**Kick-off memo: tracked patrol robot for flat grain stores**

Store keepers walk over the grain every day to read air and grain temperatures and to see whether the surface still lies level at the fill line. The work is slow, dusty and risky. We want a small tracked robot that patrols the walkway panels on top of the grain and reports by radio. We plan 30 a year.

**Tasks**
- Video all round; air temperature, humidity and CO2; grain surface temperature on both sides of the walkway; a check of the surface against the fill line painted on the wall.
- Carry 5 kg of further instruments on top. Their base has four M4 screws on a 90 mm square.

**Route**
- Panels 800 mm wide, with loose grain on them, sills up to 30 mm and slopes up to 20 degrees.
- Top speed at least 0.4 m/s. Four hours on a mostly level route.
- Jolts of 2 g. Sensors that stand out sideways get knocked with 100 N.

**Limits**
- At most 850 mm long, 650 wide and 850 high.
- At most 65 kg, so that two people can lift it.
- The stores' chargers give 29.2 V at 10 A, for 24 V robots.
- Dust must not reach the electronics unfiltered.

**Safety and service**
- With the power gone, it stands still on the steepest slope. A dead robot can be pushed along the walkway without opening its hull.
- The battery comes out without disturbing the electronics.

**Money**
- Aim for 8,000 euros a unit, with no more than 5,000 euros of tooling in all.

We are a small builder of special machines. We have machining, sheet metal, welding and assembly, and the usual suppliers of castings, mouldings, extrusions, forgings, rubber, printed parts, coatings and electronics.

# The design

## What the slope and the sill ask

I estimate 50 kg from the main groups. With small parts and wiring it could near 57 kg, so I work loads at 62 kg with payload.

- **Climbing 20 degrees**, with rolling resistance 0.25 and 0.4 m/s² of acceleration: 62 × 9.81 × (0.342 + 0.235) + 62 × 0.4 = about 376 N. At the belt's 105 mm pitch radius that is about 19.7 N m per side.
- **Standing there:** 62 × 9.81 × 0.342 × 0.105 / 2 = about 11 N m per side.
- **A 30 mm sill under mid-span** bends the lower run by about 11 degrees. One side's 300 N then puts 300 / (2 sin 11°) = 790 N in each run. That bend takes 5.7 mm more belt, and the 15 mm sag on top gives only 1.9, so the pull rests on a guessed stretch. I take 1.7 kN on the sprocket, and an estimated 2.9 kN in a 2 g jolt.

## Choices that shape the robot

| Question | Taken | Alternative, and why it loses |
|---|---|---|
| Gearmotor | right-angle worm, motor lengthwise | In-line: motor, brake and encoder are 162 mm long before any gearing. Two end to end need 324 mm, and the hull is 297.6 inside. |
| Belt support | sprocket and idler only | Road wheels lower the belt's pull, but each adds an axle, bearings and seals among loose grain. |
| Hull | welded, folded sheet | A moulded shell of this size would use up the tooling budget several times over. |
| Level check | bought line laser, read by the patrol camera | A scanning range finder adds cost; the camera is aboard anyway. |
| Top mount | arch on the side boxes | A mast would load the sealed lid. |

A stock rubber belt, 120 wide with 20 pitches of 60 mm, fits an 11-tooth sprocket and a 148 mm idler 312.7 mm apart. The belts and their gaps leave a hull 300 mm wide. Its belly is 56 mm up, so a 30 mm sill pressed fully into the belt still clears it by 26 mm.

Where a 20 degree slope starts abruptly, it reaches (231 − 120 × tan 10°) × tan 20° = 76 mm at the nose and 58 at the tail. A belly level at 56 would touch from about 14 degrees, so it rises to 90 at the nose and 64 at the tail, where the battery door ends too.

## Driving, and holding without power

Each 200 W motor gives 0.64 N m at 3,000 rpm. Through 60:1 at 0.55 efficiency that is 21 N m at 50 rpm, and 42 at peak. One sprocket turn lays down 660 mm, which makes 0.55 m/s.

A worm this efficient can run backward once it turns, so I don't count on it to hold. Each motor has a spring-applied brake: 0.6 × 60 = 36 N m, against 11 needed.

The gearbox hangs on the drive shaft. A 100 mm torque arm with a rubber bush takes 42 / 0.1 = 420 N, so the gearbox needs no accurate seat on a welded wall.

A closed brake must not trap a dead robot. Two M6 screws clamp a ring on the sprocket to its keyed hub: 2 × 8 kN × 0.15 × 25 mm = 60 N m, above the 42 at peak. Both are reached through the round opening in the outer track plate. With them out, the sprocket turns freely.

## Sprocket pull in a thin wall

A 1.2 mm wall can't take a bending load. The bearing housing therefore fills the 28 mm gap between wall and inner track plate, and four M8 studs clamp all three. Wall and plate then take the pull in their own planes.

The sprocket's middle lies 31 mm outside the outer bearing, and the bearings are 33 apart. That bearing sees 2.9 × 64 / 33 = 5.6 kN of its static 6.6. The 20 mm shaft bends there with 2,900 × 31 / 785 = 114 MPa, against a yield of 305 for C45. Turning under 1.7 kN it sees 67 MPa each way, against about 120 that C45 endures under a pressed ring.

## Grain inside the belts

Grain comes up through the belt's tooth holes. The sprocket's drums are open at each tooth, and a groove in the idler leads grain into windows between its spokes. The tension yoke's bridge scrapes the idler from 1 mm away.

The idler travels 23 mm forward to free the belt and 17 mm aft to take up wear. An M8 screw pushes it.

## Seeing, levelling and measuring

The pan and tilt camera stands on a pedestal at the nose. Its tilting eye weighs 45 g. Even with all of that at its 50 mm radius it needs 0.022 N m, and the stepper gives 0.03. Panning on the slope, 134 g taken at 20 mm off the axis needs 0.009 N m of the same 0.03.

The laser stands on the arch's roof, which a 3 mm doubler stiffens from below. The doubler also has the payload's four M4 threads. In the middle the laser would stand between them, so it stands 105 mm to the right, its side window outwards. That leaves room for a closed base up to 140 mm wide.

An infrared probe looks down on each side. Its 18 mm solid arm takes the 100 N knock with 100 × 120 / 573 = 21 MPa in bending.

## Air, battery and wiring

An 80 mm fan draws air through a mat and over the air sensor. The air leaves low, through a second mat in the battery door. Lid, door and rear panel squeeze 3.5 mm foam to 2.5.

The charger suits a 25.6 V lithium iron phosphate pack. With 24 Ah it holds 614 Wh. It slides out through the tail, below the electronics tray.

Power runs through a 50 A fuse, an isolator and a contactor to the dual drive. The stop button drops the contactor, which closes both brakes. Motor leads climb the walls and most signal leads run in ties on the tray. Glands grip the leads that leave the hull to lamps, probes and camera, and the laser's lead where it leaves the arch.

## Materials and processes at 30 a year

| Pieces | Material | Process, and what it asks |
|---|---|---|
| Hull, side boxes, cradle, battery bracket, backstop | steel DC01 | laser, bend; hull sheets set out by tabs |
| Pads, fenders, track plates, yokes, lugs, drive rings, lamp brackets, handle plates | mild steel S235 | laser, some bent; flat blanks |
| Crossmembers | mild steel S235 | sawn tube, with a weld vent |
| Lid, door, rear panel, tray | aluminium 5052-H32 | laser; tray bent |
| Arch, grilles, stalks | stainless steel 304 | laser, bend, turn; passivated |
| Housings, standoffs, idlers, cap neck, handle bars | aluminium 6061-T6 | turned; all but neck and bars milled too |
| Sprocket hubs | aluminium 7075-T6 | turned, keyway broached |
| Shafts, idler axles | steel C45 | turned, milled |
| Track spacers | alloy steel 42CrMo4 | turned |
| Sprocket discs and drums; cap | acetal (POM) | milled from one side; turned |
| Axle and gear sleeves, bearing spacers, end washers | stainless steel 303 | turned |
| Filter housing, camera seat | PA12 | powder printed, no tool |
| Gaskets | foam | laser, no die |
| Controller board | FR4 | etched, varnished |

## Building and servicing

1. Weld and coat the hull with its press-in fasteners.
2. Fit shaft, bearings and housing as a cartridge, then the track plate. Lower the gearmotors through the deck.
3. Lay each belt round its two loose wheels on the bench and push all three on sideways. Fit the outer plate and set the tension.
4. Add the front sensors, battery, tray, rear panel, door, handle bars and lid, and the arch last.

Slings would slip, so two people lift the robot by a 20 mm bar across the nose and another across the tail. Each is screwed between two 4 mm plates welded to the hull's walls, which take the load in their own planes. A bar bends there with 57 × 9.81 / 2 × 300 / 4 / 785 = 27 MPa. The tail's bar lies above the battery door; it comes off by two screws before the rear panel does.

The battery needs only the door's six screws and its plugs. To open the lid, the arch comes off first, by four screws and two plugs.

## Check against the brief

| Target | Verdict |
|---|---|
| 850 × 650 × 850 mm | Met: 842 × 569 × 747, over handles, probe nuts and laser |
| 65 kg | Met on estimate: 50 to 57 kg; to be weighed. Two people lift it by the bars at nose and tail, whose welds on the thin walls are to be tested |
| 20 degree slope | Clearance met where the slope starts abruptly: 90 mm against 76 at the nose, 64 against 58 at the tail, which leaves 5 mm for the lugs' wear. Torque straight uphill isn't shown: 19.7 of 21 N m rests on an assumed resistance and worm efficiency. Both have to be measured; if the torque falls short, it needs a larger gearmotor. Tipping with the payload has to be worked out from the centre of gravity. Turning there, and grip on dusty panels, to be tested |
| 30 mm sills | To be tested; 26 mm left under the belly |
| 0.4 m/s | Met: 0.55 |
| Four hours | To be tested: 614 Wh / 130 W = 4.7 h. Electronics, lamps and brakes take 68 W, which leaves 62 W for the tracks. That is enough for full speed on clean panels, with a rolling resistance under 0.1, but only for about 0.2 m/s at the 0.25 taken for loose grain. The buyer has still to say how fast it must patrol there; more speed takes a larger battery |
| Charger | Met for 29.2 V and 10 A; with each robot comes a plug for its store's charger, which fits the robot's socket and bridges its two signal poles |
| Holds without power | Brakes met: 36 against 11 N m. Grip on dusty panels to be tested |
| Dead robot pushed | Met on the level: two screws a side, then 62 × 9.81 × 0.25 = about 150 N; chock it first on a slope. Nothing in the robot holds it there once it rolls, so a self-locking hand winch comes with it, made fast to the building, not to the panels, and hooked to the uphill handle before the screws come out. Hauling the robot up takes 62 × 9.81 × (0.342 + 0.235) = about 350 N. Where the winch is made fast has still to be settled for each store |
| 5 kg payload | Fit met, for a closed base up to 140 mm wide too: the laser and its lead's gland stand beside it. The payload still shades the laser's lines on the left. Strength to be tested |
| 2 g jolts | To be tested; the outer drive bearing has little in hand. The belt's stretch has to be measured first: a stiffer belt pulls harder and asks for a larger bearing |
| 100 N knock | Arm met: 21 MPa, and 304 yields at 190; wall and welds to be tested |
| Video all round | Missed in part: the arch hides some of the view to the rear. A second, fixed camera on the arch must look aft; its view past the legs and its supply through the arch's sockets have to be worked out |
| Air readings | Fitted; to be tested in a store |
| Grain temperature beside the walkway | Missed: each probe looks down 274 mm from the middle, and the panel's edge is at 400, so it reads only grain lying on the panels. Each must be raised and tilted outwards. The robot can run 400 − 569 / 2 = about 116 mm off the middle, so at 45 degrees a tip needs over 400 − 274 + 116 = 242 mm of height, not 80. An arm and a lead that find room there, between lamp and range sensor, have to be worked out |
| Fill-line check | To be tested |
| Dust | To be tested; the main openings are filtered or sealed |
| Battery access | Met: the pack, 134 × 160 mm, leaves by a doorway of 141 × 174, under the tray |
| 8,000 euros, 5,000 tooling | Not costed; unit and tooling both have to be before release. Stock belt and gearmotors, bought laser and camera, and pieces without moulds serve it |

Weak spots of the model as it stands:
- The belts have no support between their wheels.
- The laser levels itself only within about 3 degrees, so the fill line is read on nearly level panels. Whether that is enough is a question to the buyer; if not, the laser needs a levelled mount.
- A payload on the four threads stands left of the laser, which is 133 mm high, and can block its lines to that side. The laser must be raised clear of it, for which 850 − 747 = 103 mm is left; the payload's height is still to be asked.
- The arch blocks part of the camera's view to the rear.
- Nothing here is rated for explosive dust clouds, so the robot stays out while grain is being moved. Its belts stir up dust too, so each store's dust zone must be settled and the robot rated for it, which may break the 8,000 euros.

The model that follows doesn't have the probes' new place, the raised laser, the rear camera or the dust rating. All hold up its release, and the dust rating and the winch's fixing point even a trial in a store.

design.py (build123d, millimetres) builds the pieces and their assembly, and ends with product, the parts list, where each made piece names the folder of its shop programs. Its other words: bodies: what moves as one, the first standing still; joins: how the copies of a body hold; joints: a tree, each at 0 in the pose drawn; holds_by: the pair that keeps a setting, or hand, or load; stops: copies that meet at the end of a range; couples: gears, screws, belts and cables; followers: pushed along until they touch; rolls: how it runs on the floor; cables: drawn only; order: each copy with the way it comes from, and how far; show: about six seconds of the product at work; comes_out: pulls right out; along: threaded on before the wire is fixed; pushed: stays until it is moved on; yearly: how many are made in a year; spec: the ratings, loads, sizes and flows of such a product; drives: what moves each axis; tools: tool points with their payload; unit: two parts of one bought reducer or screw. Part 1 of 4:

FILE: design.py
"""Tracked granary patrol robot. The nose points to -y; the origin lies on the floor under the drive axles."""

from math import asin, atan2, cos, degrees, hypot, pi, radians, sin, tan

from build123d import *


SIDES = (-1, 1)  # right, left
CLEAR = {3: 3.4, 4: 4.5, 5: 5.5, 6: 6.6, 8: 8.5}
PITCH = {3: 0.5, 4: 0.7, 5: 0.8, 6: 1, 8: 1.25, 12: 1.75}
CLINCH = {3: (4.2, 6.3, 1.5), 4: (5.4, 7.9, 2), 5: (6.4, 8.7, 2)}  # shank, body, height
POST_D, POST_L, SUNK_D = 7.1, 4, 8.96  # M4 clinch standoff, and the head of its countersunk screw
WAVE_T = 0.5  # DIN 137 spring washer, pressed flat
LEAD = 0.5  # lead-in chamfer
INSERT_D, INSERT_L = 5, 6  # M4 heat-set insert
TRIPOD_D, TRIPOD_PITCH, TRIPOD_FLATS = 6.35, 1.27, 11.1  # 1/4-20

# Hull
SHEET, TAIL_T = 1.2, 1.5  # tail and deck are thick enough for clinch standoffs
HULL_HALF = 150
HULL_IN = HULL_HALF - SHEET
BELLY_Z = 56
FLOOR_Z = BELLY_Z + SHEET
DECK_Z = 485
LID_T, GASKET_T, GASKET_GAP = 2.5, 3.5, POST_L - TAIL_T  # lid, door and panel stop on their posts with the foam squeezed 30%
RIM_Z = DECK_Z - LID_T - GASKET_GAP
NOSE_Y, KNEE_Z = -231, 251
RISE_Y, NOSE_LOW, TAIL_LOW = (-150, 430), 90, 64  # the belly rises toward nose and tail, clear of a slope that starts abruptly
BROW_Y, BROW_Z = -143, 429
TAIL_Y, TAIL_BEVEL = 483, 17
HATCH_HALF, HATCH_FRONT, HATCH_REAR = 127, -120, 441
LID_REAR = TAIL_Y - TAIL_BEVEL - 2
LID_EDGE, LID_BESIDE_ARCH = 11.5, 15
SIDE_WINDOWS, SIDE_WINDOW_TOP = ((-98, 165, 286), (215, 415, 286), (215, 350, 246)), 420  # from y to y, and the sill's z
DUCT_HALF, DUCT_TOP, DUCT_LONG = 50, 462, 140  # opening behind the pedestal
PAD_T, PAD_FRONT, PAD_REAR, PAD_TOP, PAD_TONGUE = 3, -40, 280, 172, 15
PAD_IN = HULL_IN - PAD_T
NOSE_PAD_REAR, NOSE_PAD_Z = -148, (148, 179)
TUBE, TUBE_WALL, TUBE_Y = 20, 1.5, (90, 232)
TUBE_VENT_X, TUBE_VENT_D = 105, 4
TAB, TAB_PLAY = 20, 0.2  # tabs and slots set the sheets out for welding, and are ground flush
BELLY_TABS, TAIL_TABS, FENDER_TABS, PED_TABS = (-100, 340), (110, 400), (80, 320), (-30, 30)  # y, z, y and x
HANDLE_D, HANDLE_T, HANDLE_OUT, HANDLE_TAP = 20, 4, 52, 16
HANDLES = ((NOSE_Y, -1, 215), (TAIL_Y, 1, 290))  # the hull's end, the way out along y, and the bar's z

# Camera pedestal and grille
PED_Y, PED_TOP_Z, PED_DIP, PED_LEAN = -236, 480, 10, 5
PED_HALF, PED_ROOT_HALF = 59, 96
PED_Z = PED_TOP_Z - (BROW_Y - PED_Y) * tan(radians(PED_DIP))
PED_SPLAY = atan2(PED_ROOT_HALF - PED_HALF, BROW_Y - PED_Y)
GRILLE, GRILLE_T, GRILLE_DROP, GRILLE_HOLES = 105, 1, 64, 92
VENT_D, VENT_SLOT, VENT_PITCH, VENT_WEB = 76, 2.5, 5.5, 3
FAN, FAN_T, FAN_HOLES = 80, 25, 71.5  # standard 80 mm fan
FILTER_D, FILTER_T, FILTER_BAR, FILTER_MESH = 79, 6, 2, 16  # the mat and the grid behind it
INLET, INLET_R, INLET_PLAY, INLET_LIP, INLET_DEEP = 84, 8, 0.6, 2, 26  # filter housing
AIR_DEEP, AIR_JACK, AIR_LEAD_DEEP = 14, 6, 19  # air sensor, behind the pedestal's face

# Side boxes and fenders
BOX_SHEET = 1
BOX_HALF, BOX_FRONT, BOX_REAR, BOX_TOP, BOX_LIP = 230, -138, 437, 433, 5
BOX_WIDE = BOX_HALF - BOX_SHEET - HULL_HALF
BOX_X = HULL_HALF + BOX_WIDE / 2
FENDER_T, FENDER_HALF, FENDER_LIP = 1, 283, 16
FENDER = [(446, 120), (421, 193, 70), (-38, 281, 110), (BOX_FRONT + BOX_SHEET, 181)]  # y, z, radius
GROMMET_D, GROMMET_LIP = 12, 1.5  # the hole passes a 4-way JST PH plug
GLAND_D, GLAND_HOLE, GLAND_THREAD, GLAND_H = 12, 12.3, 8, 22  # M12 x 1.5 cable gland
GLAND_Y, LAMP_LEAD_Z, PROBE_LEAD_Z = -151, 190, 212  # two glands in each wall, behind the lamp
LEAD_D, PROBE_LEAD_D = 4, 5

# Track: a stock rubber belt 120 x 60 x 20 on a sprocket of 11 teeth
BELT_W, BELT_PITCH, BELT_LINKS, TEETH = 120, 60, 20, 11
BELT_T, LUG_H, CORD = 8, 10, 3
BELT_HOLE = (22, 18)
GUIDE_IN, GUIDE_T, GUIDE_H = 26, 7, 14
TRACK_X = 217
SPROCKET_R, IDLER_R, IDLER_U = 102, 74, 312.7
AXLE_Z = SPROCKET_R + BELT_T + LUG_H
ARM_DIP = asin((SPROCKET_R - IDLER_R) / IDLER_U)  # the lower run lies level
WHEEL_W, WHEEL_EDGE = 50, 1.5
FRAME_GAP = 70  # between the two plates
INNER_T, OUTER_T = 4, 3
OUTER_X = TRACK_X + 35
INNER_X = OUTER_X - FRAME_GAP - INNER_T
PLATE_R, PLATE_EYE_D, ARM_ROOT_R, ARM_TAIL_R = 75, 69, 53, 34
PLATE_WINDOW, PLATE_WINDOW_R = ((65, 41), (255, 31)), 13  # u and height of each end
SPACER_AT, LUG_SCREWS = [(124, k * 35.5) for k in SIDES], [(226, k * 29) for k in SIDES]
REAR_MOUNTS = [(262, k * 24) for k in SIDES]
STANDOFF_AT = SPACER_AT + REAR_MOUNTS
SPACER_D, SPACER_STUD, SPACER_TAP, SPACER_RELIEF, TOMMY_D = 14, 16, 16, (6.4, 2.5), 5
STANDOFF_D, STANDOFF_L, STANDOFF_FLATS = 25, INNER_X - HULL_HALF, (22, 10)
YOKE_T, YOKE_H, YOKE_EYE, YOKE_PLAY = 3, 26, 16, 0.5
YOKE_W = FRAME_GAP - 2 * YOKE_T
AXLE_SLEEVE_L = (YOKE_W - WHEEL_W) / 2
SLOT_W = 12.5
TENSION = (-23, 17)  # the idler's travel: forward slackens the belt, so that it comes off with both wheels; aft takes up wear

# Sprocket
DISC_T, TOOTH_H, TOOTH_ROOT, TOOTH_TIP = 12, 11, 20, 8
DRUM_W, DRUM_WEB, DRUM_RIM = (WHEEL_W - DISC_T) / 2, 6, 8
HUB_D, HUB_FLANGE_D, HUB_FLANGE_T, HUB_TAIL = 36, 62, 4, 31
RING_X, RING_T, RING_D, RING_LOBE = TRACK_X + DISC_T / 2 + DRUM_WEB, 6, 66, 18
HUB_X = RING_X + RING_T
HUB_BOLTS, HUB_PCD = 4, 76
# Two M6 screws, reached through the outer plate's eye, clamp the drive ring to the hub: 2 x 8 kN x 0.15 x 25 mm = 60 N m, against 42 at peak.
# With them out, the sprocket turns freely between the hub's flange and the housing's nose, and the dead robot is pushed by hand.
RELEASE_SCREWS, RELEASE_PCD = 2, 50
SHED_W, SHED_PCD = 26, 150  # at each tooth, a way out for grain

# Drive shaft, bearings and housing
# On a sill under mid-span the belt pulls the sprocket with 1.7 kN, and 2.9 in a 2 g bump. The housing is clamped between the wall and
# the inner plate, which take that pull in their own planes (3.3 and 6.2 kN; four M8 grip 8.4). The outer bearing then sees 5.6 kN of its 6.6.
BEARING_ID, BEARING_OD, BEARING_W, BEARING_RINGS = 20, 42, 12, (27, 27.6)  # 6004-2RS, in the idlers
DRIVE_OD, DRIVE_W, DRIVE_RINGS = 47, 14, (28.6, 29.2)  # 6204-2RS
SEAT_D, BORE_D = BEARING_ID + 0.01, DRIVE_OD + 0.01  # k6, H7: the standing outer rings slide in
SEAL_OD, SEAL_W = 35, 7
SHAFT_D, COLLAR_D, SHAFT_TAP = 18, 25, 18
KEY, KEY_DEEP, KEY_L, KEY_TOP = 6, 3.5, 28, 11.8  # DIN 6885 key 6 x 6
CIRCLIP_D, CIRCLIP_T, GROOVE_W, GROOVE_LAND = 49.5, 1.75, 1.85, 3  # DIN 472, 47 x 1.75
HOUSING_D, HOUSING_X, HOUSING_END, HOUSING_WEB = 56, 141, 202, 2
HOUSING_BLOCK, HOUSING_LOBE, HOUSING_PCD, HOUSING_STUD = 66, 18, 80, 45
GROOVE_X = HOUSING_X + GROOVE_LAND
BEARING_X = (GROOVE_X + GROOVE_W + 0.15, HOUSING_END - SEAL_W - HOUSING_WEB - DRIVE_W)
END_WASHER_D, END_WASHER_T = 27, 4

# Gearmotor: it hangs on the drive shaft alone, and a torque arm with a rubber bush keeps it from turning
GEAR_W, GEAR_HALF, GEAR_ROOM, WORM_Z, GEAR_FACE, GEAR_RATIO = 73, 50, 24, 40, 70, 60
PILOT_D, GEAR_FLANGE_D, GEAR_PCD, GEAR_TAP = 60, 87, 75, 8  # NMRV040 side face: spigot 60 h8, four M6 x 8
HOLLOW_L = 78
GEAR_X = BEARING_X[0] - AXLE_SLEEVE_L - HOLLOW_L / 2
TORQUE_L, TORQUE_T, TORQUE_BOSS, TORQUE_PIN = 100, 4, (32, 14), (10, 40)  # NMRV040 torque arm: 420 N on its pin at peak
BUSH_D, BUSH_SLEEVE = 26, (16, 22)
SHAFT_CLIP_D, SHAFT_CLIP_T, SHAFT_GROOVE_W, GEAR_PLAY = 17, 1.2, 1.3, 0.1  # DIN 471, 18 x 1.2
SHAFT_GROOVE_X = GEAR_X - HOLLOW_L / 2 - GEAR_PLAY - SHAFT_GROOVE_W
SHAFT_X = (SHAFT_GROOVE_X - GROOVE_LAND, HUB_X - 0.5)
KEY_X = (GEAR_X + 10, HUB_X - HUB_TAIL / 2 - 0.2)
MOTOR, MOTOR_L, BRAKE_D, BRAKE_L, ENCODER_L = 60, 100, 56, 34, 28

# Idler and tensioner
AXLE_THREAD, AXLE_THREAD_L, AXLE_HEAD, AXLE_FLATS, AXLE_FLAT_L = 12, 27.5, (25, 4), 12, 8
SPOKES, SPOKE_W, IDLER_HUB_R, IDLER_RIM = 5, 6, 26, 5
IDLER_GROOVE_R, IDLER_GROOVE_W = 56, 20
BRIDGE_T, BRIDGE_TAB, SCRAPER_GAP = 6, 12, 1
YOKE_U = IDLER_U - IDLER_R - SCRAPER_GAP - BRIDGE_T
AXLE_SEAT_L = INNER_T + YOKE_T + YOKE_W - YOKE_PLAY
LUG_U, LUG_END, LUG_T, LUG_W, LUG_R, LUG_TAB = 194, 238, 6, 76, 8, 40
TENSION_X, TENSION_L = TRACK_X + 7, 70  # the screw lies near the plate's window, where a spanner swings 35 degrees

# Arch and laser level
ARCH_T = 1
ARCH_HALF, ARCH_IN, ARCH_TOP, ARCH_UNDER, ARCH_R = 223, 152, 614, 557, 46
ARCH_Y, ARCH_DEEP = 280, 138
PERF_D, PERF_PITCH, PERF_COLUMNS = 5, 15, 9
FOOT_T, FOOT_L, FOOT_W, FOOT_H, FOOT_SCREWS = 2, 100, 65, 22, 72
FOOT_HOLES = (40, FOOT_SCREWS)
FOOT_SCREW_Z = BOX_TOP + 14
ARCH_HATCH, ARCH_HATCH_X, ARCH_HATCH_SCREWS = (204, 132), -42, 184
LASER_X, LASER_Y, TRIPOD_Y = -7 * PERF_PITCH, 264, 24  # beside the payload's base
LASER_W, LASER_L, LASER_H, TURRET, TURRET_H = 62, 98, 111, 42, 22
LASER_LEAD_Y, LASER_JACK_Z = ARCH_Y + 3 * PERF_PITCH, 38
# The doubler under the roof bears 5 kg at 70 mm in a 2 g jolt with about 90 MPa; a payload bolts to its four M4 through the perforation
DOUBLER_T, DOUBLER_X, DOUBLER_W, DOUBLER_L, PAYLOAD_HOLES = 3, -37, 178, 128, 6 * PERF_PITCH
LASER_PIN_Y, LASER_PIN_D, LASER_PIN_L, LASER_SCREW_L = TRIPOD_Y + 14, 4, 8, 12.7  # the pin keeps the laser from swivelling
SOCKET_D, SOCKET_L, SOCKET_BODY, SOCKET_ROOM = 8, 12, (12, 10), 16  # M8 socket in each foot
BEACON_X, BEACON_D = 112, 12

# Camera
CAMERA_Y, CAMERA_Z, CAMERA_R, CAMERA_WALL = -198, 528, 53, 2.5
SEAT_TOP, SEAT_TOP_D, SEAT_FLARE = 479, 57, 22
SEAT_SCREW_X, SEAT_SCREW_GRIP, SEAT_STUD_GRIP = 20, 4.5, 3
CAMERA_LEAD, CAMERA_JACK_Z = (48, -157), 515
PAN, TILT_RANGE = -22, (-15, 75)
LENS_RISE = 25  # looking level, the lens stands so many degrees up the dome, clear of the cup's rim
EYE_W, EYE_SLOT_END = 40, 18
STEPPER_D, STEPPER_L, STEPPER_OFFSET = 24, 19, 8  # 24BYJ48

# Sensor cases, lamps, stalks, cap, antennas
CASE_W, CASE_H, CASE_DEEP, CASE_LID, CASE_WALL, CASE_EARS = 68, 100, 38, 14, 2.5, 134
CASE_Z, CASE_SCREWS, CASE_LID_SCREWS = 346, (42, 118), (54, 86)
SONAR_PITCH, SONAR_D, SONAR_Z, SONAR_SCREWS = 27, 13, 35.4, 60
LAMP_X, LAMP_Y, LAMP_Z, LAMP_D, LAMP_L = 199, -216, 194, 46, 68
BRACKET_T, BRACKET_Y, BRACKET_W, BRACKET_Z, BRACKET_H, BRACKET_SCREWS = 3, -206, 34, 152, 26, 16
STALK_X, STALK_Y, STALK_Z, STALK_D = 274, -177, 162, 18
STALK_TOP, STALK_FOOT, STALK_SEAM, STALK_SEAM_W = 186, 101, 122, 1.5
STALK_PILOT_D, STALK_PILOT_L, PROBE_TAP = 12, 2.5, 20
STALK_FLANGE_T, STALK_SCREW_Y = 4, STALK_Y + 20
BRACKET_X = HULL_HALF + STALK_FLANGE_T
CAP_X, CAP_Y, CAP_D, CAP_H, CAP_RIM = -88, 272, 68, 26, 8
NECK_D, NECK_BORE, NECK_H, NECK_PITCH, NECK_PCD, NECK_TAP = 48, 31, 15, 2, 39, 8
CAP_THREAD, CAP_RELIEF = 16, 5
PANEL_HOLE = 22.3  # 22 mm panel devices
ANTENNAS = [(k * x, z, k * lean) for x, z, lean in ((71, 450, 0), (92, 425, 22)) for k in SIDES]
ANTENNA_L, ANTENNA_OUT, ANTENNA_HOLE, ANTENNA_COLLAR = 222, 22, 6.5, 180

# Rear panel and battery door
PANEL_T, PANEL_W, PANEL_H, PANEL_Z, PANEL_LAP = 2, 240, 136, 342, 20
PANEL_Y = TAIL_Y + GASKET_GAP + PANEL_T
PANEL_HOLES = [(x * (PANEL_W - PANEL_LAP) / 2, k * (PANEL_H - PANEL_LAP) / 2) for x in (-1, 0, 1) for k in SIDES]
DOOR, DOORWAY, DOORWAY_R = (188, 200), (141, 174), 2
CRADLE_Z = FLOOR_Z + TUBE  # level with the door's sill
DOOR_Z = CRADLE_Z + DOORWAY[1] / 2
DOOR_HOLES = [(k * 83, z) for k in SIDES for z in (-90, 0, 90)]
OUTLET_DROP, OUTLET_POST, OUTLET_MAT = 29, 8, 8  # the air leaves low, past motors and battery
STOP_X, ISOLATOR_X, CHARGE_X, SWITCH_Z = -70, 0, 70, 358
ISOLATOR_D, ISOLATOR_SCREWS = 45, 62
CHARGE_FLANGE, CHARGE_NOSE, CHARGE_PITCH = (30, 2), (24, 8), 1  # the charge socket's flange, and the thread for its cap

# Battery and electrics
BATTERY = (134, 200, 160)
BATTERY_Y = 325
BATTERY_FRONT, BATTERY_REAR = BATTERY_Y - BATTERY[1] / 2, BATTERY_Y + BATTERY[1] / 2
GRIP_Z, GRIP_L, GRIP_OUT = 62, 106, 38
BATTERY_PLUG_X, BATTERY_PLUG_Z, BATTERY_PLUG_L = 42, 100, 14
CRADLE_FRONT, CRADLE_H, CRADLE_PLAY, CRADLE_MOUTH = BATTERY_FRONT - 32, 18, 2, 12
BATTERY_Z = CRADLE_Z + SHEET
BATTERY_TOP = BATTERY_Z + BATTERY[2]
HOLD_T, HOLD_W, HOLD_TOE, HOLD_LIP, HOLD_SCREW = 2, 30, 28, 36, 17
BACKSTOP_W, BACKSTOP_Z, BACKSTOP_FLANGE, BACKSTOP_SCREWS = 50, 200, 28, 30
FOAM_T, FOAM_GAP = 4, 3
TRAY_T, TRAY_Z, TRAY_HALF, TRAY_Y, TRAY_FLANGE = 2, 300, 120, (-100, 425), 14
MOUNT_D, MOUNT_H, MOUNT_X = 15, 20, 100
BEARER_Y, BEARER_W, BEARER_H = (-78, 380), 32, 16
BEARER_Z = TRAY_Z - TRAY_T - MOUNT_H
UNITS = {  # middle x, y; width, length, height
    "Gyroscope": (45, -66, 46, 36, 16),
    "Computer": (-52, 175, 120, 104, 42),
    "Router": (66, 175, 80, 104, 26),
    "Motor drive": (0, 286, 170, 70, 36),
}
EAR, EAR_T = 10, 2
RAIL_Y, RAIL_L, RAIL_W, RAIL_H, RAIL_SCREWS = 380, 176, 35, 7.5, 160  # TS35 rail
RAIL_DEVICES = {  # middle x; width, length, height
    "Fuse holder": (-63, 26, 80, 66),
    "Plus terminal": (-41, 18, 60, 46),
    "Contactor": (-9, 46, 76, 72),
    "Minus terminal": (23, 18, 60, 46),
    "Converter": (48, 32, 80, 62),
    "Charge diode": (70, 12, 80, 62),
}
END_CLAMP = (9.5, 50, 30)  # width, length, height
END_CLAMP_X = (sum(w for _, w, _, _ in RAIL_DEVICES.values()) + END_CLAMP[0]) / 2
BOARD_W, BOARD_L, BOARD_T, BOARD_R, BOARD_Y, BOARD_POST = 150, 110, 1.6, 3, 38, 10
BOARD_Z = TRAY_Z - TRAY_T + BOARD_POST
BOARD_HOLES = [(x, y) for x in (-70, 0, 70) for y in (-50, 0, 50) if x or y]
BOARD_PLUGS = {
    "right range": (-67, -32), "right probe": (-67, -15), "right lamp": (-67, 12), "laser": (-67, 27),
    "left range": (67, -32), "left probe": (67, -15), "left lamp": (67, 12), "beacon": (67, 27),
    "air": (-46, -47), "camera": (-24, -47), "fan": (20, -47), "gyroscope": (44, -47),
    "computer": (-50, 47), "stop": (-32, 47), "coil": (-16, 47), "drive": (20, 47), "supply": (46, 45), "charger": (59, 47),
}

# Harness: push-mount ties hold the leads to the tray and to the walls
TIE_HOLE, TIE_H, WALL_TIE_H, TIE_W = 4.8, 30, 12, 4.6
LOOM_Z, LANE_X, CHANNEL_X, FRONT_X, REAR_TIE_Y = TRAY_Z + TIE_H, 104, 17, -10, 412
LOOM_D, BUNDLE_D, LANE_D, MOTOR_LOOM_D = 10, 9, 7.2, 12.4
TRAY_TIES = {  # the bundle's diameter, and each tie's x, y and turn
    "Loom tie": (LOOM_D, [*[(k * LANE_X, y, 0) for k in SIDES for y in (-16, -92)], *[(CHANNEL_X, y, 0) for y in (135, 215)]]),
    "Bundle tie": (BUNDLE_D, [*[(k * LANE_X, REAR_TIE_Y, 0) for k in SIDES], *[(FRONT_X, y, 0) for y in (-50, -92)]]),
    "Lane tie": (LANE_D, [(k * LANE_X, y, 0) for k in SIDES for y in (272, 338)]),
    "Lead tie": (LEAD_D, [*[(k * LANE_X, BOARD_Y + BOARD_PLUGS["laser"][1], 90) for k in SIDES], (LANE_X, 104, 0)]),
}
MOTOR_LOOM_Y, MOTOR_TIE_Z = 187, (262, 335)
CROSSING_Y = -112
CROSSINGS = {"range": (CROSSING_Y, LOOM_Z + (LOOM_D - LEAD_D) / 2), "arch": (195, 400)}  # grommets into the side box: y, z

NOSE_FACE = Plane.XZ.offset(-BROW_Y)
SLOPE = Plane((0, BROW_Y, BROW_Z), x_dir=(1, 0, 0), z_dir=(0, KNEE_Z - BROW_Z, BROW_Y - NOSE_Y))
PED_FRONT = Plane((0, PED_Y, PED_Z), x_dir=(1, 0, 0), z_dir=(0, -cos(radians(PED_LEAN)), -sin(radians(PED_LEAN))))
PED_TOP = Plane((0, PED_Y, PED_Z), x_dir=(1, 0, 0), z_dir=(0, -sin(radians(PED_DIP)), cos(radians(PED_DIP))))
UP, DOWN, FORE, AFT = (0, 0, 1), (0, 0, -1), (0, -1, 0), (0, 1, 0)
BASE = (Align.CENTER, Align.CENTER, Align.MIN)
HANG = (Align.CENTER, Align.CENTER, Align.MAX)


def at(point, way=UP):
    """A place at a point, with its z along a way."""
    return Location(Plane(point, z_dir=way))


def behind(place, grip):
    """The same place seen from the far side of a wall."""
    return place * Location((0, 0, -grip), (180, 0, 0))


def track(side, x, u=0, v=0):
    """A place on a track unit, x from the robot's middle: u runs from the sprocket to the idler, z outboard."""
    arm = Plane((side * x, 0, AXLE_Z), x_dir=(0, cos(ARM_DIP), -sin(ARM_DIP)), z_dir=(side, 0, 0))
    return Location(arm) * Pos(u, side * v)


def grid(w, h):
    return [(i * w / 2, j * h / 2) for i in (-1, 1) for j in (-1, 1)]


def ring(d, count, start=0):
    return [(d / 2 * cos(radians(start) + 2 * pi * i / count), d / 2 * sin(radians(start) + 2 * pi * i / count)) for i in range(count)]


def outline(points):
    """The face inside points (u, v) or (u, v, corner radius)."""
    with BuildSketch() as s:
        Polygon(*[p[:2] for p in points], align=None)
        for p in points:
            if len(p) > 2:
                fillet(s.vertices().sort_by_distance((p[0], p[1], 0))[0], p[2])
    return s.sketch


def strip(path, t):
    """The section of a bent strip that lies left of a path. Bends have one thickness of inner radius, or the path's own radius."""
    near, far = [], []
    for i, p in enumerate(path):
        a, b = (Vector(q[0] - o[0], q[1] - o[1]).normalized() for o, q in (path[max(i - 1, 0):][:2], path[min(i, len(path) - 2):][:2]))
        shift = Vector(-a.Y - b.Y, a.X + b.X) * (t / (1 + a.dot(b)))
        grow = -t if a.cross(b).Z > 0 else t
        r = p[2] if len(p) > 2 else 2 * t if grow < 0 else t
        bent = 0 < i < len(path) - 1
        near.append((p[0], p[1], r)[:2 + bent])
        far.append((p[0] + shift.X, p[1] + shift.Y, r + grow)[:2 + bent])
    return outline(near + far[::-1])


def oval(u0, r0, u1, r1):
    """Two circles on the u axis and their common tangents."""
    a = asin((r0 - r1) / (u1 - u0))
    p, q = (u0 + r0 * sin(a), r0 * cos(a)), (u1 + r1 * sin(a), r1 * cos(a))
    with BuildSketch() as s:
        with BuildLine():
            Line(p, q)
            ThreePointArc(q, (u1 + r1, 0), (q[0], -q[1]))
            Line((q[0], -q[1]), (p[0], -p[1]))
            ThreePointArc((p[0], -p[1]), (u0 - r0, 0), p)
        make_face()
    return s.sketch


def turned(steps, bore=0):
    """The half section of a round piece from z = 0: steps of (diameter, length), round a bore."""
    points, z = [(bore / 2, 0)], 0
    for d, length in steps:
        points += [(d / 2, z), (d / 2, z + length)]
        z += length
    return Plane.XZ * outline(points + [(bore / 2, z)])


def rims(part, *places):
    """The circular edges at (diameter, z)."""
    return [e for e in part.edges().filter_by(GeomType.CIRCLE) if any(abs(2 * e.radius - d) < 0.005 and abs(e.arc_center.Z - z) < 0.005 for d, z in places)]


def tapped(d, depth):
    """A blind thread down from z = 0, with its deeper core hole and the drill's point."""
    core, floor = (d - PITCH[d]) / 2, depth + 3 * PITCH[d]
    with BuildPart() as p:
        revolve(Plane.XZ * outline([(0, 0), (d / 2, 0), (d / 2, -depth), (core, -depth), (core, -floor), (0, -floor - core * tan(radians(20)))]), Axis.Z)
    return p.part


def height_on(a, b, y):
    return a[1] + (b[1] - a[1]) * (y - a[0]) / (b[0] - a[0])


# Screw patterns: each place lies under the head, with z pointing out of the work.
LID_FORE, LID_AFT = BROW_Y + LID_EDGE, LID_REAR - LID_EDGE
LID_AT_ARCH = [ARCH_Y + k * (ARCH_DEEP / 2 + LID_BESIDE_ARCH) for k in SIDES]
LID_ROWS = (LID_FORE, (LID_FORE + LID_AT_ARCH[0]) / 2, *LID_AT_ARCH, LID_AFT)
LID_SCREWS = [at((k * (HULL_HALF - LID_EDGE), y, DECK_Z)) for k in SIDES for y in LID_ROWS] + [at((0, y, DECK_Z)) for y in (LID_FORE, LID_AFT)]
PANEL_SCREWS = [at((x, PANEL_Y, PANEL_Z + z), AFT) for x, z in PANEL_HOLES]
DOOR_AT = Location(Plane((0, TAIL_Y, DOOR_Z), x_dir=(1, 0, 0), z_dir=AFT))
DOOR_SCREWS = [DOOR_AT * Pos(x, y, GASKET_GAP + LID_T) for x, y in DOOR_HOLES]
OUTLET_AT = behind(DOOR_AT * Pos(0, OUTLET_DROP, GASKET_GAP), 0)
OUTLET_POSTS = [OUTLET_AT * Pos(x, y, -LID_T) for x, y in grid(GRILLE_HOLES, GRILLE_HOLES)]
BACKSTOP_HOLES = [(k * BACKSTOP_SCREWS / 2, DOOR_Z - BACKSTOP_Z - BACKSTOP_FLANGE + 9) for k in SIDES]
BACKSTOP_BOLTS = [DOOR_AT * Pos(x, y, GASKET_GAP + LID_T) for x, y in BACKSTOP_HOLES]
ISOLATOR_HOLES = [at((ISOLATOR_X + k * ISOLATOR_SCREWS / 2, PANEL_Y, SWITCH_Z), AFT) for k in SIDES]
ANTENNA_HOLES = [at((x, TAIL_Y, z), AFT) for x, z, _ in ANTENNAS]
GRILLE_AT = Location(PED_FRONT) * Pos(0, -GRILLE_DROP)
GRILLE_SCREWS = [GRILLE_AT * Pos(x, y, INLET_LIP + GRILLE_T) for x, y in grid(GRILLE_HOLES, GRILLE_HOLES)]
CASSETTE_SCREWS = [GRILLE_AT * Pos(x, y, INLET_LIP + GRILLE_T) for x, y in grid(FAN_HOLES, FAN_HOLES)]
FAN_INSERTS = [behind(Pos(x, y), INLET_DEEP) for x, y in grid(FAN_HOLES, FAN_HOLES)]
AIR_SCREWS = [behind(Pos(k * FILTER_MESH, 0), AIR_DEEP) for k in SIDES]
SEAT_AT = Location(PED_TOP) * Pos(0, (CAMERA_Y - PED_Y) / cos(radians(PED_DIP)))
SEAT_SCREWS = [SEAT_AT * Pos(k * SEAT_SCREW_X, 0, SEAT_SCREW_GRIP) for k in SIDES]
CAMERA_LEAD_AT = Location(PED_TOP) * Pos(CAMERA_LEAD[0], (CAMERA_LEAD[1] - PED_Y) / cos(radians(PED_DIP)))
CAMERA_BEND = (CAMERA_LEAD_AT * Pos(0, 0, GLAND_H + 6)).position - Vector(0, CAMERA_Y, CAMERA_Z)
CAMERA_JACK = Vector(CAMERA_BEND.X, CAMERA_BEND.Y).normalized() * (CAMERA_R ** 2 - (CAMERA_Z - CAMERA_JACK_Z) ** 2) ** 0.5 + Vector(0, 0, CAMERA_JACK_Z - CAMERA_Z)
TORQUE_ARMS = [Location(Plane((k * (GEAR_X + GEAR_W / 2), 0, AXLE_Z), x_dir=FORE, z_dir=(k, 0, 0))) for k in SIDES]
GEAR_SCREWS = [arm * Pos(x, y, TORQUE_T) for arm in TORQUE_ARMS for x, y in ring(GEAR_PCD, 4, 45)]
TORQUE_PINS = [at((k * PAD_IN, -TORQUE_L, AXLE_Z), (-k, 0, 0)) for k in SIDES]
HOUSING_AT = ring(HOUSING_PCD, 4, 45)
RELEASE_HOLES = ring(RELEASE_PCD, RELEASE_SCREWS, 45)
STUD_YZ = [tuple(track(1, 0, u, v).position)[1:] for u, v in STANDOFF_AT + HOUSING_AT]
BRACKET_HOLES = [(BRACKET_Y + k * BRACKET_SCREWS / 2, BRACKET_Z + BRACKET_H - 9) for k in SIDES]
STALK_HOLES = [*BRACKET_HOLES, (STALK_SCREW_Y, STALK_Z)]
BRACKET_BOLTS = [at((k * (BRACKET_X + BRACKET_T), y, z), (k, 0, 0)) for k in SIDES for y, z in BRACKET_HOLES]
STALK_BOLTS = [at((k * BRACKET_X, STALK_SCREW_Y, STALK_Z), (k, 0, 0)) for k in SIDES]
CASE_AT = [Location(Plane((k * BOX_X, BOX_FRONT, CASE_Z), x_dir=(1, 0, 0), z_dir=FORE)) for k in SIDES]
FOOT_BOLTS = [at((k * BOX_X + x, ARCH_Y + y, BOX_TOP + FOOT_T)) for k in SIDES for x, y in grid(*FOOT_HOLES)]
ARCH_BOLTS = [at((k * (ARCH_HALF + FOOT_T), ARCH_Y + j * FOOT_SCREWS / 2, FOOT_SCREW_Z), (k, 0, 0)) for k in SIDES for j in SIDES]
HATCH_SCREWS = [at((ARCH_HATCH_X + k * ARCH_HATCH_SCREWS / 2, ARCH_Y - 38, ARCH_UNDER - ARCH_T), DOWN) for k in SIDES]
BATTERY_END = Location((0, BATTERY_FRONT, BATTERY_Z), 180)
CRADLE_BOLT = BATTERY_END * Pos(0, HOLD_SCREW, HOLD_T)
MOUNTS = [(k * MOUNT_X, y) for y in BEARER_Y for k in SIDES]
UNIT_SCREWS = [at((x + i, y + j, TRAY_Z + EAR_T)) for x, y, w, l, h in UNITS.values() for i, j in (grid(w - 20, l + EAR) if w > 60 else [(-(w + EAR) / 2, 0), ((w + EAR) / 2, 0)])]
RAIL_BOLTS = [at((k * RAIL_SCREWS / 2, RAIL_Y, TRAY_Z + 1)) for k in SIDES]
HANDLE_PLATES = [Location(Plane((k * HULL_HALF, y, z), x_dir=(0, way, 0), z_dir=(k, 0, 0))) for k in SIDES for y, way, z in HANDLES]
HANDLE_SCREWS = [plate * Pos(HANDLE_OUT, 0, HANDLE_T) for plate in HANDLE_PLATES]


# ---------------------------------------------------------------- hull

def make_hull_side():
    with BuildPart() as p:
        with BuildSketch(Plane.YZ):
            add(outline([(BROW_Y, RIM_Z), (BROW_Y, BROW_Z, SHEET), (NOSE_Y, KNEE_Z, 2 * SHEET), (NOSE_Y, NOSE_LOW, 2 * SHEET), *[(y, BELLY_Z, 2 * SHEET) for y in RISE_Y], (TAIL_Y - TAIL_T, TAIL_LOW), (TAIL_Y, TAIL_LOW),
                         (TAIL_Y, RIM_Z - TAIL_BEVEL, 2 * TAIL_T), (TAIL_Y - TAIL_BEVEL, RIM_Z, 2 * TAIL_T)]))
            for y0, y1, sill in SIDE_WINDOWS:
                with Locations(((y0 + y1) / 2, (sill + SIDE_WINDOW_TOP) / 2)):
                    RectangleRounded(y1 - y0, SIDE_WINDOW_TOP - sill, 20, mode=Mode.SUBTRACT)
            add(drive_holes(8 + TAB_PLAY), mode=Mode.SUBTRACT)
            with Locations(*STALK_HOLES):
                Circle(CLEAR[6] / 2, mode=Mode.SUBTRACT)
            with Locations((GLAND_Y, LAMP_LEAD_Z), (GLAND_Y, PROBE_LEAD_Z)):
                Circle(GLAND_HOLE / 2, mode=Mode.SUBTRACT)
            with Locations(*CROSSINGS.values()):
                Circle(GROMMET_D / 2, mode=Mode.SUBTRACT)
            with Locations(*[(MOTOR_LOOM_Y, z) for z in MOTOR_TIE_Z]):
                Circle(TIE_HOLE / 2, mode=Mode.SUBTRACT)
            with Locations(*[(y, BELLY_Z) for y in BELLY_TABS]):
                Rectangle(TAB + TAB_PLAY, 2 * SHEET, mode=Mode.SUBTRACT)
            with Locations(*[(TAIL_Y, z) for z in TAIL_TABS]):
                Rectangle(2 * TAIL_T, TAB + TAB_PLAY, mode=Mode.SUBTRACT)
            with Locations(*[(y, BEARER_Z - SHEET / 2) for y in BEARER_Y]):
                Rectangle(TAB + TAB_PLAY, SHEET + TAB_PLAY, mode=Mode.SUBTRACT)
            add(fender_tabs(TAB_PLAY), mode=Mode.SUBTRACT)
        extrude(amount=SHEET)
    return p.part


def drive_holes(stud):
    """Holes for the bearing housing, and for the studs that carry it and the track unit."""
    with BuildSketch() as s:
        with Locations((0, AXLE_Z)):
            Circle(HOUSING_D / 2 + 0.25)
        with Locations(*STUD_YZ):
            Circle(stud / 2)
    return s.sketch


def fender_tabs(play=0):
    """The section of the tabs on the fender's straight run."""
    rear, front = FENDER[1:3]
    slope = degrees(atan2(rear[1] - front[1], rear[0] - front[0]))
    with BuildSketch() as s:
        with Locations(*[Location((y, height_on(rear, front, y)), slope) for y in FENDER_TABS]), Locations((0, -FENDER_T / 2)):
            Rectangle(TAB + play, FENDER_T + play)
    return s.sketch


def make_nose_and_belly():
    with BuildPart() as p:
        extrude(Plane.YZ * strip([(BROW_Y, RIM_Z), (BROW_Y, BROW_Z), (NOSE_Y, KNEE_Z), (NOSE_Y, NOSE_LOW), *[(y, BELLY_Z) for y in RISE_Y], (TAIL_Y - TAIL_T, TAIL_LOW)], SHEET), HULL_IN, both=True)
        with Locations(*[(0, y, BELLY_Z) for y in BELLY_TABS]):
            Box(2 * HULL_HALF, TAB, SHEET, align=BASE)
        with Locations(*[(x, BROW_Y, RIM_Z) for x in PED_TABS]):
            Box(TAB + TAB_PLAY, 4 * SHEET, 2 * SHEET + TAB_PLAY, mode=Mode.SUBTRACT)
        with BuildSketch(NOSE_FACE):  # air and leads pass from the pedestal into the hull
            with Locations((0, DUCT_TOP - 30)):
                RectangleRounded(2 * DUCT_HALF, 60, 10)
        extrude(amount=4, both=True, mode=Mode.SUBTRACT)
        with BuildSketch(SLOPE):
            with Locations((0, -DUCT_LONG / 2 + 6)):
                RectangleRounded(2 * DUCT_HALF, DUCT_LONG + 12, 10)
        extrude(amount=4, both=True, mode=Mode.SUBTRACT)
    return p.part


def make_tail_and_deck():
    with BuildPart() as p:
        extrude(Plane.YZ * strip([(TAIL_Y, TAIL_LOW), (TAIL_Y, RIM_Z - TAIL_BEVEL), (TAIL_Y - TAIL_BEVEL, RIM_Z), (BROW_Y + SHEET, RIM_Z)], TAIL_T), HULL_IN, both=True)
        with Locations(*[(0, TAIL_Y - TAIL_T / 2, z) for z in TAIL_TABS]):
            Box(2 * HULL_HALF, TAIL_T, TAB)
        with BuildSketch(Plane.XY.offset(RIM_Z)):
            with Locations((0, (HATCH_FRONT + HATCH_REAR) / 2)):
                RectangleRounded(2 * HATCH_HALF, HATCH_REAR - HATCH_FRONT, 12)
        extrude(amount=-TAIL_T, mode=Mode.SUBTRACT)
        with BuildSketch(Plane.XZ.offset(-TAIL_Y)):
            with Locations((0, PANEL_Z)):
                RectangleRounded(PANEL_W - 2 * PANEL_LAP, PANEL_H - 2 * PANEL_LAP, 8)
            with Locations((0, DOOR_Z)):
                RectangleRounded(*DOORWAY, DOORWAY_R)
        extrude(amount=TAIL_T, mode=Mode.SUBTRACT)
        with Locations(*LID_SCREWS, *DOOR_SCREWS, *PANEL_SCREWS):
            Hole(POST_D / 2, 8)
        with Locations(*ANTENNA_HOLES):
            Hole(ANTENNA_HOLE / 2, 4)
    return p.part


def make_track_pad():  # doubler inside the wall; its studs carry the track unit, and its tongue the torque arm's pin
    with BuildPart() as p:
        with BuildSketch(Plane.YZ):
            tongue = [(-TORQUE_L - PAD_TONGUE, AXLE_Z - k * PAD_TONGUE, 10) for k in SIDES]
            add(outline([(PAD_FRONT, FLOOR_Z), (PAD_REAR, FLOOR_Z), (PAD_REAR, PAD_TOP - 34, 10), (GEAR_FACE, PAD_TOP), (PAD_FRONT, PAD_TOP, 10), *tongue, (PAD_FRONT, 2 * AXLE_Z - PAD_TOP, 6)]))
            add(drive_holes(8), mode=Mode.SUBTRACT)
            with Locations((-TORQUE_L, AXLE_Z)):
                Circle(TORQUE_PIN[0] / 2, mode=Mode.SUBTRACT)
            with Locations(*[(y, FLOOR_Z) for y in TUBE_Y]):
                RectangleRounded(TUBE + TAB_PLAY, 2 * TUBE + TAB_PLAY, TUBE_WALL, mode=Mode.SUBTRACT)
            with Locations((178, 104)):
                RectangleRounded(72, 62, 14, mode=Mode.SUBTRACT)
            with Locations((80, 124)):
                RectangleRounded(48, 60, 14, mode=Mode.SUBTRACT)
        extrude(amount=PAD_T)
    return p.part


def make_nose_pad():  # doubler behind the stalk and the lamp bracket
    front, (low, high) = NOSE_Y + SHEET, NOSE_PAD_Z
    with BuildPart() as p:
        with BuildSketch(Plane.YZ):
            add(outline([(front, low), (NOSE_PAD_REAR, low, 8), (NOSE_PAD_REAR, high, 8), (front, high)]))
            with Locations(*STALK_HOLES):
                Circle(CLINCH[5][0] / 2, mode=Mode.SUBTRACT)
        extrude(amount=PAD_T)
    return p.part


def make_arch_pad():  # doubler under the side box's top
    with BuildPart() as p:
        with BuildSketch():
            RectangleRounded(BOX_WIDE - 1, FOOT_L - 4, 6)
            Circle(SOCKET_ROOM, mode=Mode.SUBTRACT)
            with Locations(*grid(*FOOT_HOLES)):
                Circle(CLINCH[4][0] / 2, mode=Mode.SUBTRACT)
        extrude(amount=-FOOT_T)
    return p.part


def make_crossmember():
    with BuildPart() as p:
        with BuildSketch(Plane.YZ):
            RectangleRounded(TUBE, TUBE, 2 * TUBE_WALL)
            RectangleRounded(TUBE - 2 * TUBE_WALL, TUBE - 2 * TUBE_WALL, TUBE_WALL, mode=Mode.SUBTRACT)
        extrude(amount=HULL_IN, both=True)
        with Locations((TUBE_VENT_X, 0, TUBE / 2)):  # weld vent
            Hole(TUBE_VENT_D / 2, 4)
    return p.part


def make_tray_bearer():
    with BuildPart() as p:
        extrude(Plane.YZ * strip([(BEARER_W / 2, -BEARER_H), (BEARER_W / 2, 0), (-BEARER_W / 2, 0), (-BEARER_W / 2, -BEARER_H)], SHEET), HULL_IN, both=True)
        Box(2 * HULL_HALF, TAB, SHEET, align=HANG)
        with Locations(*[(k * MOUNT_X, 0) for k in SIDES]):
            Hole(CLINCH[4][0] / 2, 4)
    return p.part


def make_handle_plate():  # welded flat on the hull's wall, which takes the load in its own plane
    with BuildPart() as p:
        with BuildSketch():
            add(oval(-16, 20, HANDLE_OUT, 12))
            with Locations((HANDLE_OUT, 0)):
                Circle(CLEAR[8] / 2, mode=Mode.SUBTRACT)
        extrude(amount=HANDLE_T)
    return p.part


def make_handle_bar():
    length = 2 * HULL_HALF
    with BuildPart() as p:
        revolve(turned([(HANDLE_D, length)]), Axis.Z)
        chamfer(rims(p, (HANDLE_D, 0), (HANDLE_D, length)), LEAD)
        with Locations(at((0, 0, 0), DOWN), at((0, 0, length))):
            add(tapped(8, HANDLE_TAP), mode=Mode.SUBTRACT)
    return p.part


def pedestal_foot(inset):
    """Where the pedestal's front, taken so far inside its face, meets the nose's slope."""
    return Axis(PED_FRONT.from_local_coords((0, 0, -inset)), PED_FRONT.y_dir).intersect(SLOPE)


def make_pedestal():
    top = (BROW_Y - PED_Y - SHEET * sin(radians(PED_DIP))) / cos(radians(PED_DIP))
    front = -PED_FRONT.to_local_coords(pedestal_foot(SHEET)).Y
    foot_half = PED_HALF + front * sin(radians(PED_LEAN)) * tan(PED_SPLAY)
    ends = [PED_TOP.from_local_coords((0, top)), PED_TOP.origin, PED_FRONT.from_local_coords((0, -front))]
    with BuildPart() as p:
        extrude(Plane.YZ * strip([(e.Y, e.Z) for e in ends], SHEET), PED_HALF, both=True)
        extrude(PED_TOP * outline([(-PED_HALF, 4), (PED_HALF, 4), (PED_ROOT_HALF - 0.2, top), (0.2 - PED_ROOT_HALF, top)]), -SHEET)
        extrude(PED_FRONT * outline([(PED_HALF, -4), (-PED_HALF, -4), (-foot_half, -front), (foot_half, -front)]), -SHEET)
        with BuildSketch(PED_TOP), Locations(*[(x, top) for x in PED_TABS]):
            Rectangle(TAB, 2 * SHEET)
        extrude(amount=-SHEET)
        with BuildSketch(Plane(GRILLE_AT)):  # takes the filter housing, and passes the air sensor's lead
            RectangleRounded(INLET + INLET_PLAY, INLET + INLET_PLAY, INLET_R)
            with Locations((0, -INLET / 2)):
                SlotOverall(3 * LEAD_D, LEAD_D + 2, rotation=90)
        extrude(amount=-SHEET, mode=Mode.SUBTRACT)
        with Locations(*GRILLE_SCREWS, *SEAT_SCREWS):
            Hole(CLINCH[4][0] / 2, 7)
        with Locations(CAMERA_LEAD_AT):
            Hole(GLAND_HOLE / 2, 4)
    return p.part


def make_cheek():
    foot = pedestal_foot(0)
    corners = [(BROW_Y, PED_TOP_Z), (PED_Y, PED_Z, 3), (foot.Y, foot.Z), (BROW_Y, BROW_Z, 3)]
    with BuildPart() as p:
        extrude(outline([((BROW_Y - c[0]) / cos(PED_SPLAY), *c[1:]) for c in corners]), SHEET)
    return p.part


def under_fender(drop=0):
    """All that lies below the fender's upper face."""
    return outline([*FENDER, (FENDER[-1][0], drop), (FENDER[0][0], drop)])


def make_fender():
    half = (FENDER_HALF - FENDER_T - HULL_HALF) / 2
    with BuildPart() as p:
        extrude(Plane.YZ * strip(FENDER, FENDER_T), half, both=True)
        extrude(Plane.YZ * fender_tabs(), half + FENDER_T, both=True)
    return p.part


def make_fender_lip():
    with BuildPart() as p:
        extrude(Plane.YZ * strip(FENDER, FENDER_LIP), FENDER_T / 2, both=True)
        corners = p.edges().filter_by(Axis.X).sort_by(Axis.Y)
        fillet([corners[:2].sort_by(Axis.Z)[0], corners.sort_by(Axis.Z)[0]], 5)
        extrude(Plane.YZ * fender_tabs(TAB_PLAY), FENDER_T, both=True, mode=Mode.SUBTRACT)
    return p.part


def make_side_panel():
    with BuildPart() as p:
        with BuildSketch(Plane.YZ):
            add(outline([(BOX_FRONT, FENDER[-1][1]), (BOX_FRONT + 60, FENDER[-1][1]), (BOX_REAR, FENDER[0][1]), (BOX_REAR, BOX_TOP + BOX_LIP, 2), (BOX_FRONT, BOX_TOP + BOX_LIP, 2)]))
            add(under_fender(), mode=Mode.SUBTRACT)
        extrude(amount=BOX_SHEET / 2, both=True)
    return p.part


def make_side_box():
    rear_foot = height_on(*FENDER[:2], BOX_REAR - BOX_SHEET)
    with BuildPart() as p:
        extrude(Plane.YZ * strip([(BOX_REAR, rear_foot), (BOX_REAR, BOX_TOP), (BOX_FRONT, BOX_TOP), (BOX_FRONT, FENDER[-1][1] - 1)], BOX_SHEET), BOX_WIDE / 2, both=True)
        with Locations(*[at((x, BOX_FRONT, CASE_Z + z), FORE) for x, z in grid(*CASE_SCREWS)]):
            Hole(CLINCH[4][0] / 2, 3)
        with Locations(*[(x, ARCH_Y + y, BOX_TOP) for x, y in grid(*FOOT_HOLES)]):
            Hole(CLEAR[5] / 2, 3)
        with Locations(at((0, BOX_FRONT, CASE_Z), FORE)):
            Hole(GROMMET_D / 2, 3)
        with Locations((0, ARCH_Y, BOX_TOP)):
            Hole(SOCKET_ROOM / 2, 3)
    return p.part


def make_lid():
    with BuildPart() as p:
        with BuildSketch(Plane.XY.offset(DECK_Z)):
            with Locations((0, (BROW_Y + LID_REAR) / 2)):
                RectangleRounded(2 * HULL_HALF, LID_REAR - BROW_Y, 2)
            with Locations((CAP_X, CAP_Y)):
                Circle(PANEL_HOLE / 2, mode=Mode.SUBTRACT)
                with Locations(*ring(NECK_PCD, 3)):
                    Circle(CLEAR[3] / 2, mode=Mode.SUBTRACT)
        extrude(amount=-LID_T)
        with Locations(*LID_SCREWS):
            CounterSinkHole(CLEAR[4] / 2, SUNK_D / 2, 4, 90)
    return p.part


def make_lid_gasket():
    with BuildPart() as p:
        with BuildSketch(Plane.XY.offset(RIM_Z)):
            with Locations((0, (BROW_Y + LID_REAR) / 2)):
                RectangleRounded(2 * HULL_HALF - 2, LID_REAR - BROW_Y - 2, 2)
            with Locations((0, (HATCH_FRONT + HATCH_REAR) / 2)):
                RectangleRounded(2 * HATCH_HALF, HATCH_REAR - HATCH_FRONT, 12, mode=Mode.SUBTRACT)
        extrude(amount=GASKET_T)
        with Locations(*LID_SCREWS):
            Hole(POST_D / 2 + 0.2, 8)
    return p.part


def make_battery_door():
    with BuildPart() as p:
        with BuildSketch():
            RectangleRounded(*DOOR, 8)
            with Locations((0, OUTLET_DROP)):
                add(vent_slots(), mode=Mode.SUBTRACT)
                with Locations(*grid(GRILLE_HOLES, GRILLE_HOLES)):
                    Circle(POST_D / 2, mode=Mode.SUBTRACT)
            with Locations(*BACKSTOP_HOLES):
                Circle(2.5, mode=Mode.SUBTRACT)
        extrude(amount=LID_T)
        with Locations(*[(x, y, LID_T) for x, y in DOOR_HOLES]):
            CounterSinkHole(CLEAR[4] / 2, SUNK_D / 2, 4, 90)
    return p.part


def make_door_gasket():
    with BuildPart() as p:
        with BuildSketch():
            RectangleRounded(DOOR[0] - 2, DOOR[1] - 2, 7)
            RectangleRounded(*DOORWAY, DOORWAY_R, mode=Mode.SUBTRACT)
            with Locations(*DOOR_HOLES):
                Circle(POST_D / 2 + 0.2, mode=Mode.SUBTRACT)
        extrude(amount=GASKET_T)
    return p.part


def make_outlet_filter():  # pressed against the door's slots by the second grille
    with BuildPart() as p:
        with BuildSketch():
            RectangleRounded(GRILLE + 4, GRILLE + 4, 5)
            with Locations(*grid(GRILLE_HOLES, GRILLE_HOLES)):
                Circle(POST_D / 2 + 0.2, mode=Mode.SUBTRACT)
        extrude(amount=OUTLET_MAT)
    return p.part


def make_panel_gasket():
    with BuildPart() as p:
        with BuildSketch(Plane.XZ.offset(-TAIL_Y)), Locations((0, PANEL_Z)):
            RectangleRounded(PANEL_W - 2, PANEL_H - 2, 5)
            RectangleRounded(PANEL_W - 2 * PANEL_LAP, PANEL_H - 2 * PANEL_LAP, 8, mode=Mode.SUBTRACT)
            with Locations(*PANEL_HOLES):
                Circle(POST_D / 2 + 0.2, mode=Mode.SUBTRACT)
        extrude(amount=-GASKET_T)
    return p.part

def make_rear_panel():
    with BuildPart() as p:
        with BuildSketch(Plane.XZ.offset(-PANEL_Y)):
            with Locations((0, PANEL_Z)):
                RectangleRounded(PANEL_W, PANEL_H, 6)
            with Locations((STOP_X, SWITCH_Z), (CHARGE_X, SWITCH_Z)):
                Circle(PANEL_HOLE / 2, mode=Mode.SUBTRACT)
            with Locations((ISOLATOR_X, SWITCH_Z)):
                Circle(ISOLATOR_D / 2, mode=Mode.SUBTRACT)
        extrude(amount=PANEL_T)
        with Locations(*PANEL_SCREWS):
            Hole(CLEAR[4] / 2, 4)
        with Locations(*ISOLATOR_HOLES):
            Hole(CLINCH[4][0] / 2, 4)
    return p.part


def vent_slots():
    with BuildSketch() as s:
        for row in range(-6, 7):
            reach = ((VENT_D / 2) ** 2 - (abs(row) * VENT_PITCH + VENT_SLOT / 2) ** 2) ** 0.5
            with Locations(*[(k * (reach + VENT_WEB / 2) / 2, row * VENT_PITCH) for k in SIDES]):
                SlotOverall(reach - VENT_WEB / 2, VENT_SLOT)
    return s.sketch


def grille_outline():
    with BuildSketch() as s:
        RectangleRounded(GRILLE, GRILLE, 5)
        with Locations(*grid(GRILLE_HOLES, GRILLE_HOLES)):
            Circle(CLEAR[4] / 2, mode=Mode.SUBTRACT)
    return s.sketch


def make_grille():
    with BuildPart() as p:
        extrude(grille_outline(), GRILLE_T)
        extrude(vent_slots(), GRILLE_T, mode=Mode.SUBTRACT)
        with Locations(*grid(FAN_HOLES, FAN_HOLES)):
            Hole(CLEAR[3] / 2)
    return p.part


def make_filter_housing():  # leads the store's air through the mat and over the air sensor into the fan
    with BuildPart() as p:
        extrude(grille_outline(), INLET_LIP)
        with BuildSketch():
            RectangleRounded(INLET, INLET, INLET_R)
        extrude(amount=-INLET_DEEP)
        Hole(VENT_D / 2)
        with Locations((0, 0, INLET_LIP)):
            Hole(FILTER_D / 2, FILTER_T)
        with BuildSketch(Plane.XY.offset(INLET_LIP - FILTER_T)):
            with GridLocations(FILTER_MESH, 0, 5, 1):
                Rectangle(FILTER_BAR, FAN)
            with GridLocations(0, FILTER_MESH, 1, 5):
                Rectangle(FAN, FILTER_BAR)
        extrude(amount=-FILTER_BAR)
        with Locations(*AIR_SCREWS):
            Cylinder(3.5, AIR_DEEP + INLET_LIP - FILTER_T, align=HANG)
            Hole(1.15, 9)
        with Locations(*FAN_INSERTS):
            Hole(INSERT_D / 2, INSERT_L + 2)
        with Locations(*[(x, y, INLET_LIP) for x, y in grid(FAN_HOLES, FAN_HOLES)]):
            Hole(1.15, 10)
        with Locations(at((0, -INLET / 2, -AIR_LEAD_DEEP), FORE)):
            Hole(LEAD_D / 2 + 0.2, 6)
    return p.part


def make_cap_neck():  # threaded M48 x 2, round the service socket
    with BuildPart() as p:
        revolve(turned([(NECK_D, NECK_H)], NECK_BORE), Axis.Z)
        chamfer(rims(p, (NECK_D, 0), (NECK_D, NECK_H)), 1.3)
        chamfer(rims(p, (NECK_BORE, NECK_H)), LEAD)
        with Locations(*[at((x, y, 0), DOWN) for x, y in ring(NECK_PCD, 3)]):
            add(tapped(3, NECK_TAP), mode=Mode.SUBTRACT)
    return p.part


def make_cap():
    with BuildPart() as p:
        revolve(turned([(CAP_D - 3, CAP_H - CAP_RIM), (CAP_D, CAP_RIM)]), Axis.Z)
        chamfer(rims(p, (CAP_D, CAP_H)), 1.5)
        revolve(turned([(NECK_D, CAP_THREAD), (NECK_D + 1, CAP_RELIEF)]), Axis.Z, mode=Mode.SUBTRACT)  # thread and relief
        chamfer(rims(p, (CAP_D - 3, 0), (NECK_D, 0)), LEAD)
    return p.part


# ---------------------------------------------------------------- track unit

def make_outer_plate():
    (u0, h0), (u1, h1) = PLATE_WINDOW
    with BuildPart() as p:
        with BuildSketch() as s:
            add(oval(0, ARM_ROOT_R, IDLER_U, ARM_TAIL_R))
            Circle(PLATE_R)
            fillet([v for v in s.vertices() if 40 < v.X < 70], 12)
            Circle(PLATE_EYE_D / 2, mode=Mode.SUBTRACT)
            add(outline([(u, v, PLATE_WINDOW_R) for u, v in ((u0, -h0 / 2), (u1, -h1 / 2), (u1, h1 / 2), (u0, h0 / 2))]), mode=Mode.SUBTRACT)
            add(oval(IDLER_U + TENSION[0] - 1, SLOT_W / 2, IDLER_U + TENSION[1] - (SLOT_W - AXLE_THREAD) / 2, SLOT_W / 2), mode=Mode.SUBTRACT)
            with Locations(*SPACER_AT, *LUG_SCREWS):
                Circle(CLEAR[8] / 2, mode=Mode.SUBTRACT)
        extrude(amount=OUTER_T)
    return p.part


def make_inner_plate():  # ties the bearing housing to the idler; its open slot keeps the idler's axle from turning, and ends its forward travel
    with BuildPart() as p:
        with BuildSketch():
            add(oval(0, ARM_ROOT_R, IDLER_U, ARM_TAIL_R))
            Circle(HOUSING_D / 2 + 0.25, mode=Mode.SUBTRACT)
            add(oval(72, 24, 162, 20), mode=Mode.SUBTRACT)
            add(oval(224, 12, 256, 9), mode=Mode.SUBTRACT)
            with Locations((IDLER_U + TENSION[0] - BEARING_ID / 2, 0)):
                RectangleRounded(3 * ARM_TAIL_R, SLOT_W, 2, align=(Align.MIN, Align.CENTER), mode=Mode.SUBTRACT)
            with Locations((LUG_U + LUG_T / 2, 0)):
                Rectangle(LUG_T + 0.5, LUG_TAB + 0.5, mode=Mode.SUBTRACT)
            with Locations(*STANDOFF_AT, *HOUSING_AT):
                Circle(CLEAR[8] / 2, mode=Mode.SUBTRACT)
        extrude(amount=INNER_T)
    return p.part


def make_tension_lug():  # takes the tension screw, and joins the two plates ahead of the idler
    with BuildPart() as p:
        extrude(Plane.XZ * strip([(LUG_END, FRAME_GAP), (LUG_U, FRAME_GAP, LUG_R + LUG_T), (LUG_U, 0)], LUG_T), LUG_W / 2, both=True)
        with Locations((LUG_U + LUG_T / 2, 0)):
            Box(LUG_T, LUG_TAB, INNER_T - 1, align=HANG)
        with BuildSketch(Plane.YZ.offset(LUG_U)), Locations((0, FRAME_GAP)):  # room for the yoke
            RectangleRounded(YOKE_H + 4, 2 * (LUG_R + LUG_T + 4), 3)
        extrude(amount=LUG_END - LUG_U, mode=Mode.SUBTRACT)
        fillet(p.edges().filter_by(Axis.Z).group_by(Axis.X)[-1], 5)
        with Locations(at((LUG_U, 0, TENSION_X - INNER_X - INNER_T), (-1, 0, 0)), *[(u, v, FRAME_GAP) for u, v in LUG_SCREWS]):
            Hole(4, LUG_T)
    return p.part
